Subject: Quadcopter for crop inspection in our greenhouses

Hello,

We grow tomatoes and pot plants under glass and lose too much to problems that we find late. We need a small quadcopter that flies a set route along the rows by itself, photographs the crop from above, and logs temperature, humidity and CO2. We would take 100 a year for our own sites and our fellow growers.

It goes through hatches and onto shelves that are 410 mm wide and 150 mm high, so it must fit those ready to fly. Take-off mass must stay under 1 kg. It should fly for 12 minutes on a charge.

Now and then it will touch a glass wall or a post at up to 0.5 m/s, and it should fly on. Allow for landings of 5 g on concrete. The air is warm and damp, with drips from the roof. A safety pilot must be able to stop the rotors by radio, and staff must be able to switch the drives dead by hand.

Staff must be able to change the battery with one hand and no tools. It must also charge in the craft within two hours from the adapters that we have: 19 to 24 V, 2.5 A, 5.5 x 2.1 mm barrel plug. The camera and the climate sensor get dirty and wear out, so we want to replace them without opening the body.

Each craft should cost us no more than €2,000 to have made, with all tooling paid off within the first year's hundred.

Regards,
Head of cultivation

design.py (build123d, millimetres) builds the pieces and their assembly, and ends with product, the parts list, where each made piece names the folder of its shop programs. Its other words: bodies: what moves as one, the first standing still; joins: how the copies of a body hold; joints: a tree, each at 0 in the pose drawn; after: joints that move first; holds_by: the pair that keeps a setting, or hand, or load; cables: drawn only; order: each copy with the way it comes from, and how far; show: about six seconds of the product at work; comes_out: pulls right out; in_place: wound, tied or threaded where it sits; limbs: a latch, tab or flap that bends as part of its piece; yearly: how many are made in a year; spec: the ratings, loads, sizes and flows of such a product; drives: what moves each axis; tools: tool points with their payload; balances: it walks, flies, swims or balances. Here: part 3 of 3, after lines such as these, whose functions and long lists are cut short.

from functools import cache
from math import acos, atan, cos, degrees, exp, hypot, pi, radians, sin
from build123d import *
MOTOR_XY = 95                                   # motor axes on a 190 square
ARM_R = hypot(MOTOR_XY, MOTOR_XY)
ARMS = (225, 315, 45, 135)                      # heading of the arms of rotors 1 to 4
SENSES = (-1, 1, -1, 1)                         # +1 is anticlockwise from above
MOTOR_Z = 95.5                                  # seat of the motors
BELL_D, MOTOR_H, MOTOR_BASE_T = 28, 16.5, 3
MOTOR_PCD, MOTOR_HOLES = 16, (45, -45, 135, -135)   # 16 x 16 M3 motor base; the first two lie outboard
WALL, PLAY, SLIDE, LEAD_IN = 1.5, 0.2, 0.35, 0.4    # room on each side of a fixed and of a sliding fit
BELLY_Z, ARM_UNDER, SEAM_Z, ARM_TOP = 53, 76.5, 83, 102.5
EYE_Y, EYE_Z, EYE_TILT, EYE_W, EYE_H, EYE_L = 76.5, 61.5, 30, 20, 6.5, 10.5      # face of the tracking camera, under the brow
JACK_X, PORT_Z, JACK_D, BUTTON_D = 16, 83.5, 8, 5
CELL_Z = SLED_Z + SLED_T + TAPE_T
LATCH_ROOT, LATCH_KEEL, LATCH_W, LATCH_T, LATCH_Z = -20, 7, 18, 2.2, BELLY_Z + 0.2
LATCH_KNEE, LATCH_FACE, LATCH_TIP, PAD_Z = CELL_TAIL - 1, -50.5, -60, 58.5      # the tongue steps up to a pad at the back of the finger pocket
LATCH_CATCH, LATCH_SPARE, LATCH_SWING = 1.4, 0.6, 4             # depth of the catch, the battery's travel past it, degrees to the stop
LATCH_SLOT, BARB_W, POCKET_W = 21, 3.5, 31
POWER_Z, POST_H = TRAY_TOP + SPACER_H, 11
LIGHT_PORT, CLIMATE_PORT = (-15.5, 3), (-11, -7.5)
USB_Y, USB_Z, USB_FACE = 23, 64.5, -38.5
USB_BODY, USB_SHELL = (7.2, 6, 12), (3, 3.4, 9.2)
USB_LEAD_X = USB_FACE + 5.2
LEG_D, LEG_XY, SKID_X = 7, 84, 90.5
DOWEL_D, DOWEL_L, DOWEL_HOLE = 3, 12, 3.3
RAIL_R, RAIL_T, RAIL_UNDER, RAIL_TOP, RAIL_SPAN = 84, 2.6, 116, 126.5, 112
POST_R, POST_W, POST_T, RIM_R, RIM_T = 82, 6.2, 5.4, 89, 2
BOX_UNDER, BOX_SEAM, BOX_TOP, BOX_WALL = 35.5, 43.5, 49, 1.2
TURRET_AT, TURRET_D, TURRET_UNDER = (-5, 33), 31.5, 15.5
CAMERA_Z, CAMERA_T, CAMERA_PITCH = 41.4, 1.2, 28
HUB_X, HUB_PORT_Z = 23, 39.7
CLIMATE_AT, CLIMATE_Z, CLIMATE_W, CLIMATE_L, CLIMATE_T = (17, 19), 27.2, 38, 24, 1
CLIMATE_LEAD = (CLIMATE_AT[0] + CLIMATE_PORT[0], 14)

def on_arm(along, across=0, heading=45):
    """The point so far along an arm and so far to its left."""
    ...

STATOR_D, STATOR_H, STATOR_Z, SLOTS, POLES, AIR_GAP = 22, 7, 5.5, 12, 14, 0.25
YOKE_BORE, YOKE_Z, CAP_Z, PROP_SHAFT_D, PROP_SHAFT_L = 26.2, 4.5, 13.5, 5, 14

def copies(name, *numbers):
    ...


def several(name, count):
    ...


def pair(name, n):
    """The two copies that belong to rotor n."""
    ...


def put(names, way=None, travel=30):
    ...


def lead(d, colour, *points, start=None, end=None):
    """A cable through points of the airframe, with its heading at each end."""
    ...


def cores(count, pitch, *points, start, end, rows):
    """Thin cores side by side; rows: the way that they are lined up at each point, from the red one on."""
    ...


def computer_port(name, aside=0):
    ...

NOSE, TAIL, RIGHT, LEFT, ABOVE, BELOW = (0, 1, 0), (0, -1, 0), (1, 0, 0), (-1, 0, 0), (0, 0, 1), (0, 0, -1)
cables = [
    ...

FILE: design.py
    lead(2, "black", (USB_LEAD_X, USB_Y, USB_Z + USB_BODY[2] / 2), (USB_LEAD_X, USB_Y + 0.5, 74), (-34, 28, 81), (-37.3, 31, 85.5), (-39.3, 32.5, 90.5), (-37.5, 33, 95.3), computer_port("usb"), start=ABOVE, end=RIGHT),
    lead(2.7, "black", (USB_FACE - 6, USB_Y, USB_Z - 10.5), (-43, 14, 42), (-29, 2, 36), (-5, 0, 30), (15, 0, 26), (34, 1.5, 25), (HUB_X + 18, 5.5, HUB_PORT_Z - 3.3), start=(0.15, 0, -1), end=ABOVE),
    # Hub to crop camera and climate board
    *cores(4, 0.8, (TURRET_AT[0] + 10, TURRET_AT[1] - 3, CAMERA_Z + 2.6), (10.5, 29, 43.5), (HUB_X - 7.3, 28, HUB_PORT_Z + 1.3), start=RIGHT, end=(1, 0, -1), rows=[NOSE] * 3),
    *cores(4, 0.75, (CLIMATE_AT[0] + CLIMATE_PORT[0], CLIMATE_AT[1] + CLIMATE_PORT[1], CLIMATE_Z + CLIMATE_T + 1.5), (*CLIMATE_LEAD, BOX_UNDER - 0.5), (CLIMATE_LEAD[0] + 1.5, CLIMATE_LEAD[1] + 1, BOX_UNDER + 3.5), (HUB_X - 9, 16, HUB_PORT_Z + 0.5),
           start=ABOVE, end=RIGHT, rows=[RIGHT, (1, -1, 0), TAIL, TAIL]),
]

ROTORS = (1, 2, 3, 4)
PROPELLERS = ("Propeller CW-1", "Propeller CCW-1", "Propeller CW-2", "Propeller CCW-2")
LEGS = ("Left tail leg-1", "Right tail leg-1", "Right nose leg-1", "Left nose leg-1")
MOTOR = "brushless outrunner motor 2207, 1200 rpm/V, 0.2 ohm, 14.8 V, 160 W, sensorless"
FULL_RPM = 15700        # where this motor and propeller settle at full throttle on 14.8 V
ORANGE, BLACK = "#f4732c paint", "#1d1d20 plastic"
fixed_half = lambda n: [f"Motor base-{n}", f"Motor stator-{n}", f"Motor winding-{n}", *pair("Motor bearing outer ring", n)]
turning_half = lambda n: [f"Motor rotor magnets-{n}", f"Motor rotor yoke-{n}", f"Motor bell-{n}", f"Motor shaft-{n}", f"Motor clip-{n}", *pair("Motor bearing inner ring", n)]
made = lambda name, material, finish: {name: {"folder": name.lower().replace(" ", "_"), "material": material, "finish": finish}}
unit = lambda name, material, finish, grams, **more: {"bought": name, "material": material, "finish": finish, "grams": grams, **more}
thread = lambda male, d, pitch, z0, z1, x=0, y=0: {"male": male, "d": d, "pitch": pitch, "from": [x, y, z0], "to": [x, y, z1]}
spin = lambda *turns: {f"rotor {n}": sense * 360 * t for n, sense, t in zip(ROTORS, SENSES, turns)}
guard_pin_way = lambda k: (*on_arm(1, 0, ARMS[k // 2] + (45, -45)[k % 2]), 0)

product = {
    "name": "Greenhouse crop inspection quadcopter drone",
    "yearly": 100,
    "pieces": {
        **made("Upper shell", "PA12", ORANGE), **made("Lower shell", "PA12", ORANGE), **made("Battery tray", "PA12", "#fa8a38 paint"), **made("Dome", "PA12", "#74767f paint"),
        **made("Left tail leg", "PA12", BLACK), **made("Right tail leg", "PA12", BLACK), **made("Right nose leg", "PA12", BLACK), **made("Left nose leg", "PA12", BLACK),
        **made("Guard", "PA12", BLACK), **made("Guard bar", "PA12", BLACK), **made("Module housing", "PA12", BLACK), **made("Module lid", "PA12", BLACK),
        **made("Electronics tray", "phenolic laminate", "#3a3a34 plastic"),
        **made("Heat spreader", "aluminium 6061-T6", "aluminium"),
        **made("Green light pipe", "acrylic", "#9dff5a plastic"), **made("Violet light pipe", "acrylic", "#c060ff plastic"),
        **made("Inlet board", "FR4", "green"), **made("Power board", "FR4", "green"), **made("Flight controller", "FR4", "green"), **made("Light board", "FR4", "green"), **made("Climate board", "FR4", "green"),
        "Motor base": unit(MOTOR, "aluminium 6061-T6", "black paint", 4, threads=[thread(False, 3, 0.5, 0, MOTOR_BASE_T, *on_arm(MOTOR_PCD / 2, 0, a)) for a in MOTOR_HOLES]),
        "Motor stator": unit(MOTOR, "electrical steel M270-35A", "steel", 7.5),
        "Motor winding": unit(MOTOR, "copper", "copper", 5.5),
        "Motor bearing outer ring": unit(MOTOR, "bearing steel 100Cr6", "steel", 0.7),
        "Motor bearing inner ring": unit(MOTOR, "bearing steel 100Cr6", "steel", 0.3),
        "Motor rotor magnets": unit(MOTOR, "neodymium magnet", "nickel", 4),
        "Motor rotor yoke": unit(MOTOR, "steel", "black paint", 4),
        "Motor bell": unit(MOTOR, "aluminium 6061-T6", "#e0ac45 paint", 1.8),
        "Motor shaft": unit(MOTOR, "stainless steel 420", "steel", 3, threads=[thread(True, PROP_SHAFT_D, 0.8, MOTOR_H + PROP_SHAFT_L, MOTOR_H + 5)]),
        "Motor clip": unit(MOTOR, "spring steel", "blackened steel", 0.1),
        "Motor plug": unit("MR30 three-pole connector 15 A, cable half", "PA6", "yellow plastic", 1),
        "Motor socket": unit("MR30 three-pole connector 15 A, board half", "PA6", "yellow plastic", 1.2),
        "Propeller CW": unit("propeller 6 x 4 inch, clockwise, 5 mm bore", "PA6-GF30", "#55575e plastic", 4),
        "Propeller CCW": unit("propeller 6 x 4 inch, anticlockwise, 5 mm bore", "PA6-GF30", "#55575e plastic", 4),
        "Battery": unit("LiPo battery 4S 14.8 V 2.6 Ah 20 C with 60 A protection, balancer, thermistor and keyed XT60 socket", "lithium polymer", "#30343c plastic", 250),
        "Battery tape": unit("double-sided foam tape 0.5 thick", "foam", "white rubber", 0.5),
        "Battery inlet": unit("XT60 connector for boards, upright, 60 A", "PA6", "yellow plastic", 4),
        "Speed controller": unit("four-channel brushless speed controller 4 x 35 A, 14.8 V, 30.5 mm holes", "FR4", "#22262a plastic", 12),
        "Capacitor": unit("electrolytic capacitor 470 uF 25 V, low ESR", "aluminium", "black plastic", 1.5),
        "Computer": unit("single-board computer 65 x 30, 5 V 4 W, with USB, and Wi-Fi on a U.FL socket", "FR4", "#1f6b3a plastic", 11),
        "Thermal pad": unit("thermal pad 14 x 14 x 1", "silicone", "#7fa6c9 rubber", 0.4),
        "Fan": unit("fan 25 x 25 x 7, 5 V 0.4 W", "PBT-GF30", "black plastic", 4.5),
        "Air filter": unit("filter foam 26 x 17.5 x 4, open cells", "foam", "black rubber", 0.1),
        "Barometer foam": unit("foam cap for a barometer, open cells", "foam", "black rubber", 0.02),
        "Wi-Fi antenna": unit("self-adhesive antenna 2.4 and 5 GHz with U.FL lead", "FR4", "black plastic", 0.06),
        "Receiver": unit("radio receiver 2.4 GHz, 5 V, with a switched output that holds on a lost link", "FR4", "#22262a plastic", 1.2),
        "Antenna": unit("patch antenna 2.4 GHz", "ceramic", "#c9b98a plastic", 1.5),
        "Charge socket": unit("DC socket 5.5 x 2.1, 5 A, M8 bush", "brass", "chrome", 3, threads=[thread(True, JACK_D, 0.75, 8, -WALL)]),
        "Socket nut": unit("ring nut M8 x 0.75", "brass", "chrome", 0.5, threads=[thread(False, JACK_D, 0.75, 0, 2)]),
        "Power button": unit("latching push button switch 30 V 0.5 A, M5 bush, sealed to IP67", "PA6", "#2a2a2e plastic", 1.5, threads=[thread(True, BUTTON_D, 0.5, 6, -WALL)]),
        "Button nut": unit("ring nut M5 x 0.5", "brass", "chrome", 0.2, threads=[thread(False, BUTTON_D, 0.5, 0, 1.6)]),
        "Range sensor": unit("time-of-flight range sensor module, 5 V", "FR4", "black plastic", 0.7),
        "USB socket": unit("USB-C panel socket with lead", "PA6", "black plastic", 1.5),
        "Flank plug": unit("angled USB-C plug of the camera cable, upright", "PVC", "black plastic", 3),
        "Module plug": unit("angled USB-C plug of the camera cable, sideways", "PVC", "black plastic", 3),
        "USB hub": unit("USB hub module with I2C bridge, 5 V", "FR4", "#1f6b3a plastic", 2.5),
        "Crop camera": unit("USB board camera 13 MP with M12 lens, 5 V 1 W", "FR4", "black plastic", 16),
        "Tracking camera": unit("USB wide-angle camera module, 5 V 0.5 W", "FR4", "black plastic", 2),
        "Damper": unit("silicone damping ball for 6 mm holes", "silicone", "black rubber", 0.4),
        "Grommet": unit("silicone grommet M3", "silicone", "#3a6fd0 rubber", 0.15),
        "Cable tie": unit("cable tie 2.5 x 100", "PA6", "black plastic", 0.3, flexible=True),
        "Board spacer": unit("spacer 2.7 x 5 x 4", "PA6", "black plastic", 0.08),
        "Spreader spacer": unit("spacer 2.7 x 5 x 2", "PA6", "black plastic", 0.03),
        "Post": unit("hexagon standoff M2.5 x 11", "aluminium 6061-T6", "aluminium", 0.35, threads=[thread(False, 2.5, 0.45, 0, POST_H)]),
        "Skid dowel": {"bought": f"ISO2338 {DOWEL_D}x{DOWEL_L}"},
        **{name: {"bought": "INSERT M2x4"} for name in ("Shell insert", "Tray insert")},
        **{name: {"bought": size, "material": "stainless steel 304", "finish": "black paint" if name.startswith(("Collar", "Guard", "Mount", "Module")) else "stainless steel"} for name, size in {
            "Shell screw, thread lock": "ISO7045 M2x6", "Tray screw, thread lock": "ISO7045 M2x6", "Guard screw": "ISO7045 M2x14", "Guard nut": "ISO10511 M2",
            "Motor screw, thread lock": "ISO7380 M3x5", "Mount screw, thread lock": "ISO7380 M3x8", "Stack screw": "ISO7380 M3x20", "Stack foot nut": "ISO10511 M3", "Stack nut": "ISO10511 M3", "Lock nut": "ISO7040 M5",
            "Post screw, thread lock": "ISO7380 M2.5x12", "Spreader screw, thread lock": "ISO7380 M2.5x10",
            **dict.fromkeys(("Collar screw", "Light board screw", "Module screw", "Camera screw", "Climate board screw"), "TAPPING 2.2x6.5")}.items()},
    },
    "bodies": {
        "airframe": ["Lower shell-1"],
        **{f"rotor {n}": [*turning_half(n), PROPELLERS[n - 1], f"Lock nut-{n}"] for n in ROTORS},
        "battery": ["Battery tray-1", "Battery tape-1", "Battery-1"],
    },
    "joins": [
        *[[c, "Upper shell-1", "press"] for c in several("Shell insert", 8)],                  # inserts are set with heat
        *[[c, "Lower shell-1", "press"] for c in several("Tray insert", 4)],
        # Range sensors, tracking camera, hub, receiver and antennas are stuck with transfer tape, and peel off to be changed
        *[[c, "Lower shell-1", "glue"] for c in ("Green light pipe-1", "Violet light pipe-1", *several("Range sensor", 2), "Tracking camera-1", "Wi-Fi antenna-1", "USB socket-1")],
        ["USB hub-1", "Module housing-1", "glue"], ["Air filter-1", "Upper shell-1", "press"], ["Fan-1", "Upper shell-1", "snap"], ["Barometer foam-1", "Flight controller-1", "glue"],
        # Dampers and grommets are pulled through their holes and hold by their lips
        *[[c, host, "snap"] for c in several("Damper", 4) for host in ("Lower shell-1", "Module lid-1")],
        *[[c, "Flight controller-1", "snap"] for c in several("Grommet", 4)],
        *[[c, "Speed controller-1", "solder"] for c in several("Motor socket", 4)], ["Battery inlet-1", "Inlet board-1", "solder"],
        *[[f"Skid dowel-{n}", c, "glue"] for n, c in zip((1, 2, 2, 1), LEGS)],
        ["Dome-1", "Upper shell-1", "glue"], ["Antenna-1", "Dome-1", "glue"], ["Receiver-1", "Electronics tray-1", "glue"], *[["Battery tape-1", c, "glue"] for c in ("Battery-1", "Battery tray-1")],
        ["Capacitor-1", "Speed controller-1", "solder"], ["Thermal pad-1", "Computer-1", "glue"], ["Cable tie-1", "Upper shell-1", "tie"],
        # Plugs are held by their contacts' springs, and pulled out by hand
        ["Flank plug-1", "USB socket-1", "press"], ["Module plug-1", "USB hub-1", "press"], *[[f"Motor plug-{n}", f"Motor socket-{n}", "press"] for n in ROTORS],
    ],
    "joints": [
        *[{"name": f"rotor {n}", "type": "hinge", "on": "airframe", "moves": f"rotor {n}", "at": [*on_arm(ARM_R, 0, a), MOTOR_Z + STATOR_Z + STATOR_H / 2], "axis": [0, 0, 1]} for n, a in zip(ROTORS, ARMS)],
        {"name": "battery", "type": "slide", "on": "airframe", "moves": "battery", "at": [0, 0, CELL_Z], "axis": [0, -1, 0], "range": [0, 110], "comes_out": True,
         "after": {"latch": LATCH_SWING}, "holds_by": ["Lower shell-1", "Battery tray-1"]},
    ],
    "limbs": [{"name": "latch", "of": "Battery tray-1", "box": [[PLAY - POCKET_W / 2, LATCH_TIP - PLAY, BELLY_Z], [POCKET_W / 2 - PLAY, LATCH_ROOT, PAD_Z + LATCH_T + PLAY]],
               "at": [0, LATCH_ROOT, LATCH_Z + LATCH_T / 2], "axis": [-1, 0, 0], "range": [0, LATCH_SWING]}],
    "drives": [{"joint": f"rotor {n}", "by": [f"Motor stator-{n}", f"Motor rotor magnets-{n}"], "rated": 0.05, "peak": 0.08, "speed": FULL_RPM * 6} for n in ROTORS],
    "tools": [{"on": "Crop camera-1", "at": [*TURRET_AT, TURRET_UNDER + 1.4], "payload_kg": 0}],
    "balances": True,       # it flies
    "cables": cables,
    "order": [
        put("Lower shell-1"),
        put(several("Tray insert", 4), ABOVE),
        {"put": ["USB socket-1"], "path": [[20, 0, 0], [0, -110, 0]]},
        {"put": ["Range sensor-1"], "path": [[0, -12, 0], [0, 0, 40]]},
        put(["Range sensor-2", "Wi-Fi antenna-1"], ABOVE), put("Tracking camera-1", (0, cos(radians(EYE_TILT)), -sin(radians(EYE_TILT))), 15),
        {"put": ["Charge socket-1"], "path": [[0, 13, 0], [0, 0, 30]]},
        put("Socket nut-1", TAIL),
        put("Green light pipe-1", ABOVE), put("Violet light pipe-1", TAIL),
        {"put": ["Light board-1"], "path": [[0, 1, 0], [0, 0, 30]]}, put(several("Light board screw", 2), NOSE),
        put(several("Damper", 4), BELOW), put("Module lid-1", BELOW),
        {"group": "module", "steps": [
            put("Module housing-1"), {"put": ["USB hub-1"], "path": [[0, 2, 0], [0, 0, 20]]},
            put("Crop camera-1", ABOVE, 40), put(several("Camera screw", 2), ABOVE)]},
        put("@module", BELOW), put(several("Module screw", 4), BELOW),
        put("Climate board-1", BELOW), put(several("Climate board screw", 2), BELOW),
        {"group": "flight controller", "steps": [put("Flight controller-1"), put(several("Grommet", 4), BELOW), put("Barometer foam-1", ABOVE)]},
        {"group": "inlet", "steps": [put("Inlet board-1"), put("Battery inlet-1", TAIL)]},
        {"group": "electronics", "steps": [
            put("Electronics tray-1"), put("Receiver-1", ABOVE),
            put(several("Stack screw", 4), BELOW), put(several("Stack foot nut", 4), ABOVE), put(several("Board spacer", 4), ABOVE), put(["Speed controller-1", "Power board-1"], ABOVE), put(["Capacitor-1", *several("Motor socket", 4)], ABOVE),
            put(several("Post", 4), ABOVE), put(several("Post screw, thread lock", 4), BELOW),
            put("@flight controller", ABOVE), put(several("Stack nut", 4), ABOVE),
            put("Computer-1", ABOVE), put(["Thermal pad-1", *several("Spreader spacer", 4)], ABOVE), put("Heat spreader-1", ABOVE), put(several("Spreader screw, thread lock", 4), ABOVE)]},
        # The inlet board hangs on the electronics by its leads, and drops into its grooves as they go in
        put("@inlet", ABOVE, 40), put("@electronics", ABOVE, 40), put(several("Tray screw, thread lock", 4), ABOVE),
        {"group": "dome", "steps": [put("Dome-1"), put("Antenna-1", BELOW)]},

        {"group": "upper shell", "steps": [
            put("Upper shell-1"), put(several("Shell insert", 8), BELOW), put("@dome", ABOVE), put(["Air filter-1", "Fan-1"], BELOW), put("Power button-1", BELOW), put("Button nut-1", ABOVE),
            *[put(fixed_half(n) + turning_half(n), ABOVE) for n in ROTORS], put(several("Motor screw, thread lock", 8), BELOW)]},
        # Motors, fan, button and antenna are plugged with the upper shell held 50 above its place
        put(several("Motor plug", 4), ABOVE, 10),
        put("@upper shell", ABOVE, 50), put(several("Shell screw, thread lock", 8), BELOW),
        *[step for side, n, tail, nose in (("left", 1, LEGS[0], LEGS[3]), ("right", 2, LEGS[1], LEGS[2])) for step in (
            {"group": f"{side} skid", "steps": [put(tail), put(f"Skid dowel-{n}", NOSE), put(nose, NOSE)]}, put(f"@{side} skid", BELOW, 40))],
        put(several("Mount screw, thread lock", 8), BELOW),
        *[put(f"Collar screw-{4 * i + n}", (*on_arm(0, s, a), 0), 15) for i, s in enumerate((-1, 1)) for n, a in zip(ROTORS, ARMS)],
        put(several("Guard", 4), ABOVE, 40),
        *[step for k in range(8) for step in (put(f"Guard screw-{k + 1}", guard_pin_way(k), 15), put(f"Guard nut-{k + 1}", [-v for v in guard_pin_way(k)], 8))],
        put(several("Guard bar", 4), ABOVE), put(copies("Guard screw", *range(9, 17)), ABOVE, 15), put(copies("Guard nut", *range(9, 17)), BELOW, 8),
        {"put": ["Cable tie-1"], "in_place": "tied"},
        put("Flank plug-1", LEFT, 15), put("Module plug-1", TAIL, 15),
        {"group": "battery", "steps": [put("Battery tray-1"), put("Battery tape-1", ABOVE), put("Battery-1", ABOVE)]}, put("@battery", TAIL, 120),
        put(list(PROPELLERS), ABOVE), put(several("Lock nut", 4), ABOVE),
    ],
    "show": [
        {"light": True, "seconds": 0.5},
        {"move": spin(1, 1, 1, 1), "seconds": 1},                               # arms and spools up
        {"move": spin(6, 6, 6, 6), "seconds": 1.5, "steady": True},             # climbs
        {"move": spin(12, 12, 10, 10), "seconds": 1.5, "steady": True},         # tail rotors faster: along the row
        {"move": spin(18, 16, 16, 14), "seconds": 1.5, "steady": True},         # clockwise rotors faster: turns at its end
        {"move": spin(19, 17, 17, 15), "seconds": 1},                           # lands
    ],
    "spec": {"grams": 800, "volts": 14.8, "watts": 150, "run_hours": 0.2, "size": [368, 368, 127], "rpm": FULL_RPM, "loads": [
        {"on": "Guard-3", "newtons": 25, "way": LEFT, "at": [MOTOR_XY + RIM_R, MOTOR_XY, RAIL_TOP - 1]},         # two guards meet a wall at 0.5 m/s
        {"on": "Guard-3", "newtons": 25, "way": [*on_arm(-1), 0], "at": [*on_arm(ARM_R + RIM_R), RAIL_TOP - 1]},
        {"on": LEGS[2], "newtons": 20, "way": ABOVE, "at": [SKID_X, 8, 0]},                                     # one skid lands at 5 g
        {"on": LEGS[3], "newtons": 20, "way": ABOVE, "at": [-SKID_X, 70, 0]},
        {"on": "Motor base-3", "newtons": 6, "way": ABOVE, "at": [MOTOR_XY, MOTOR_XY, MOTOR_Z]}]},              # full thrust
}
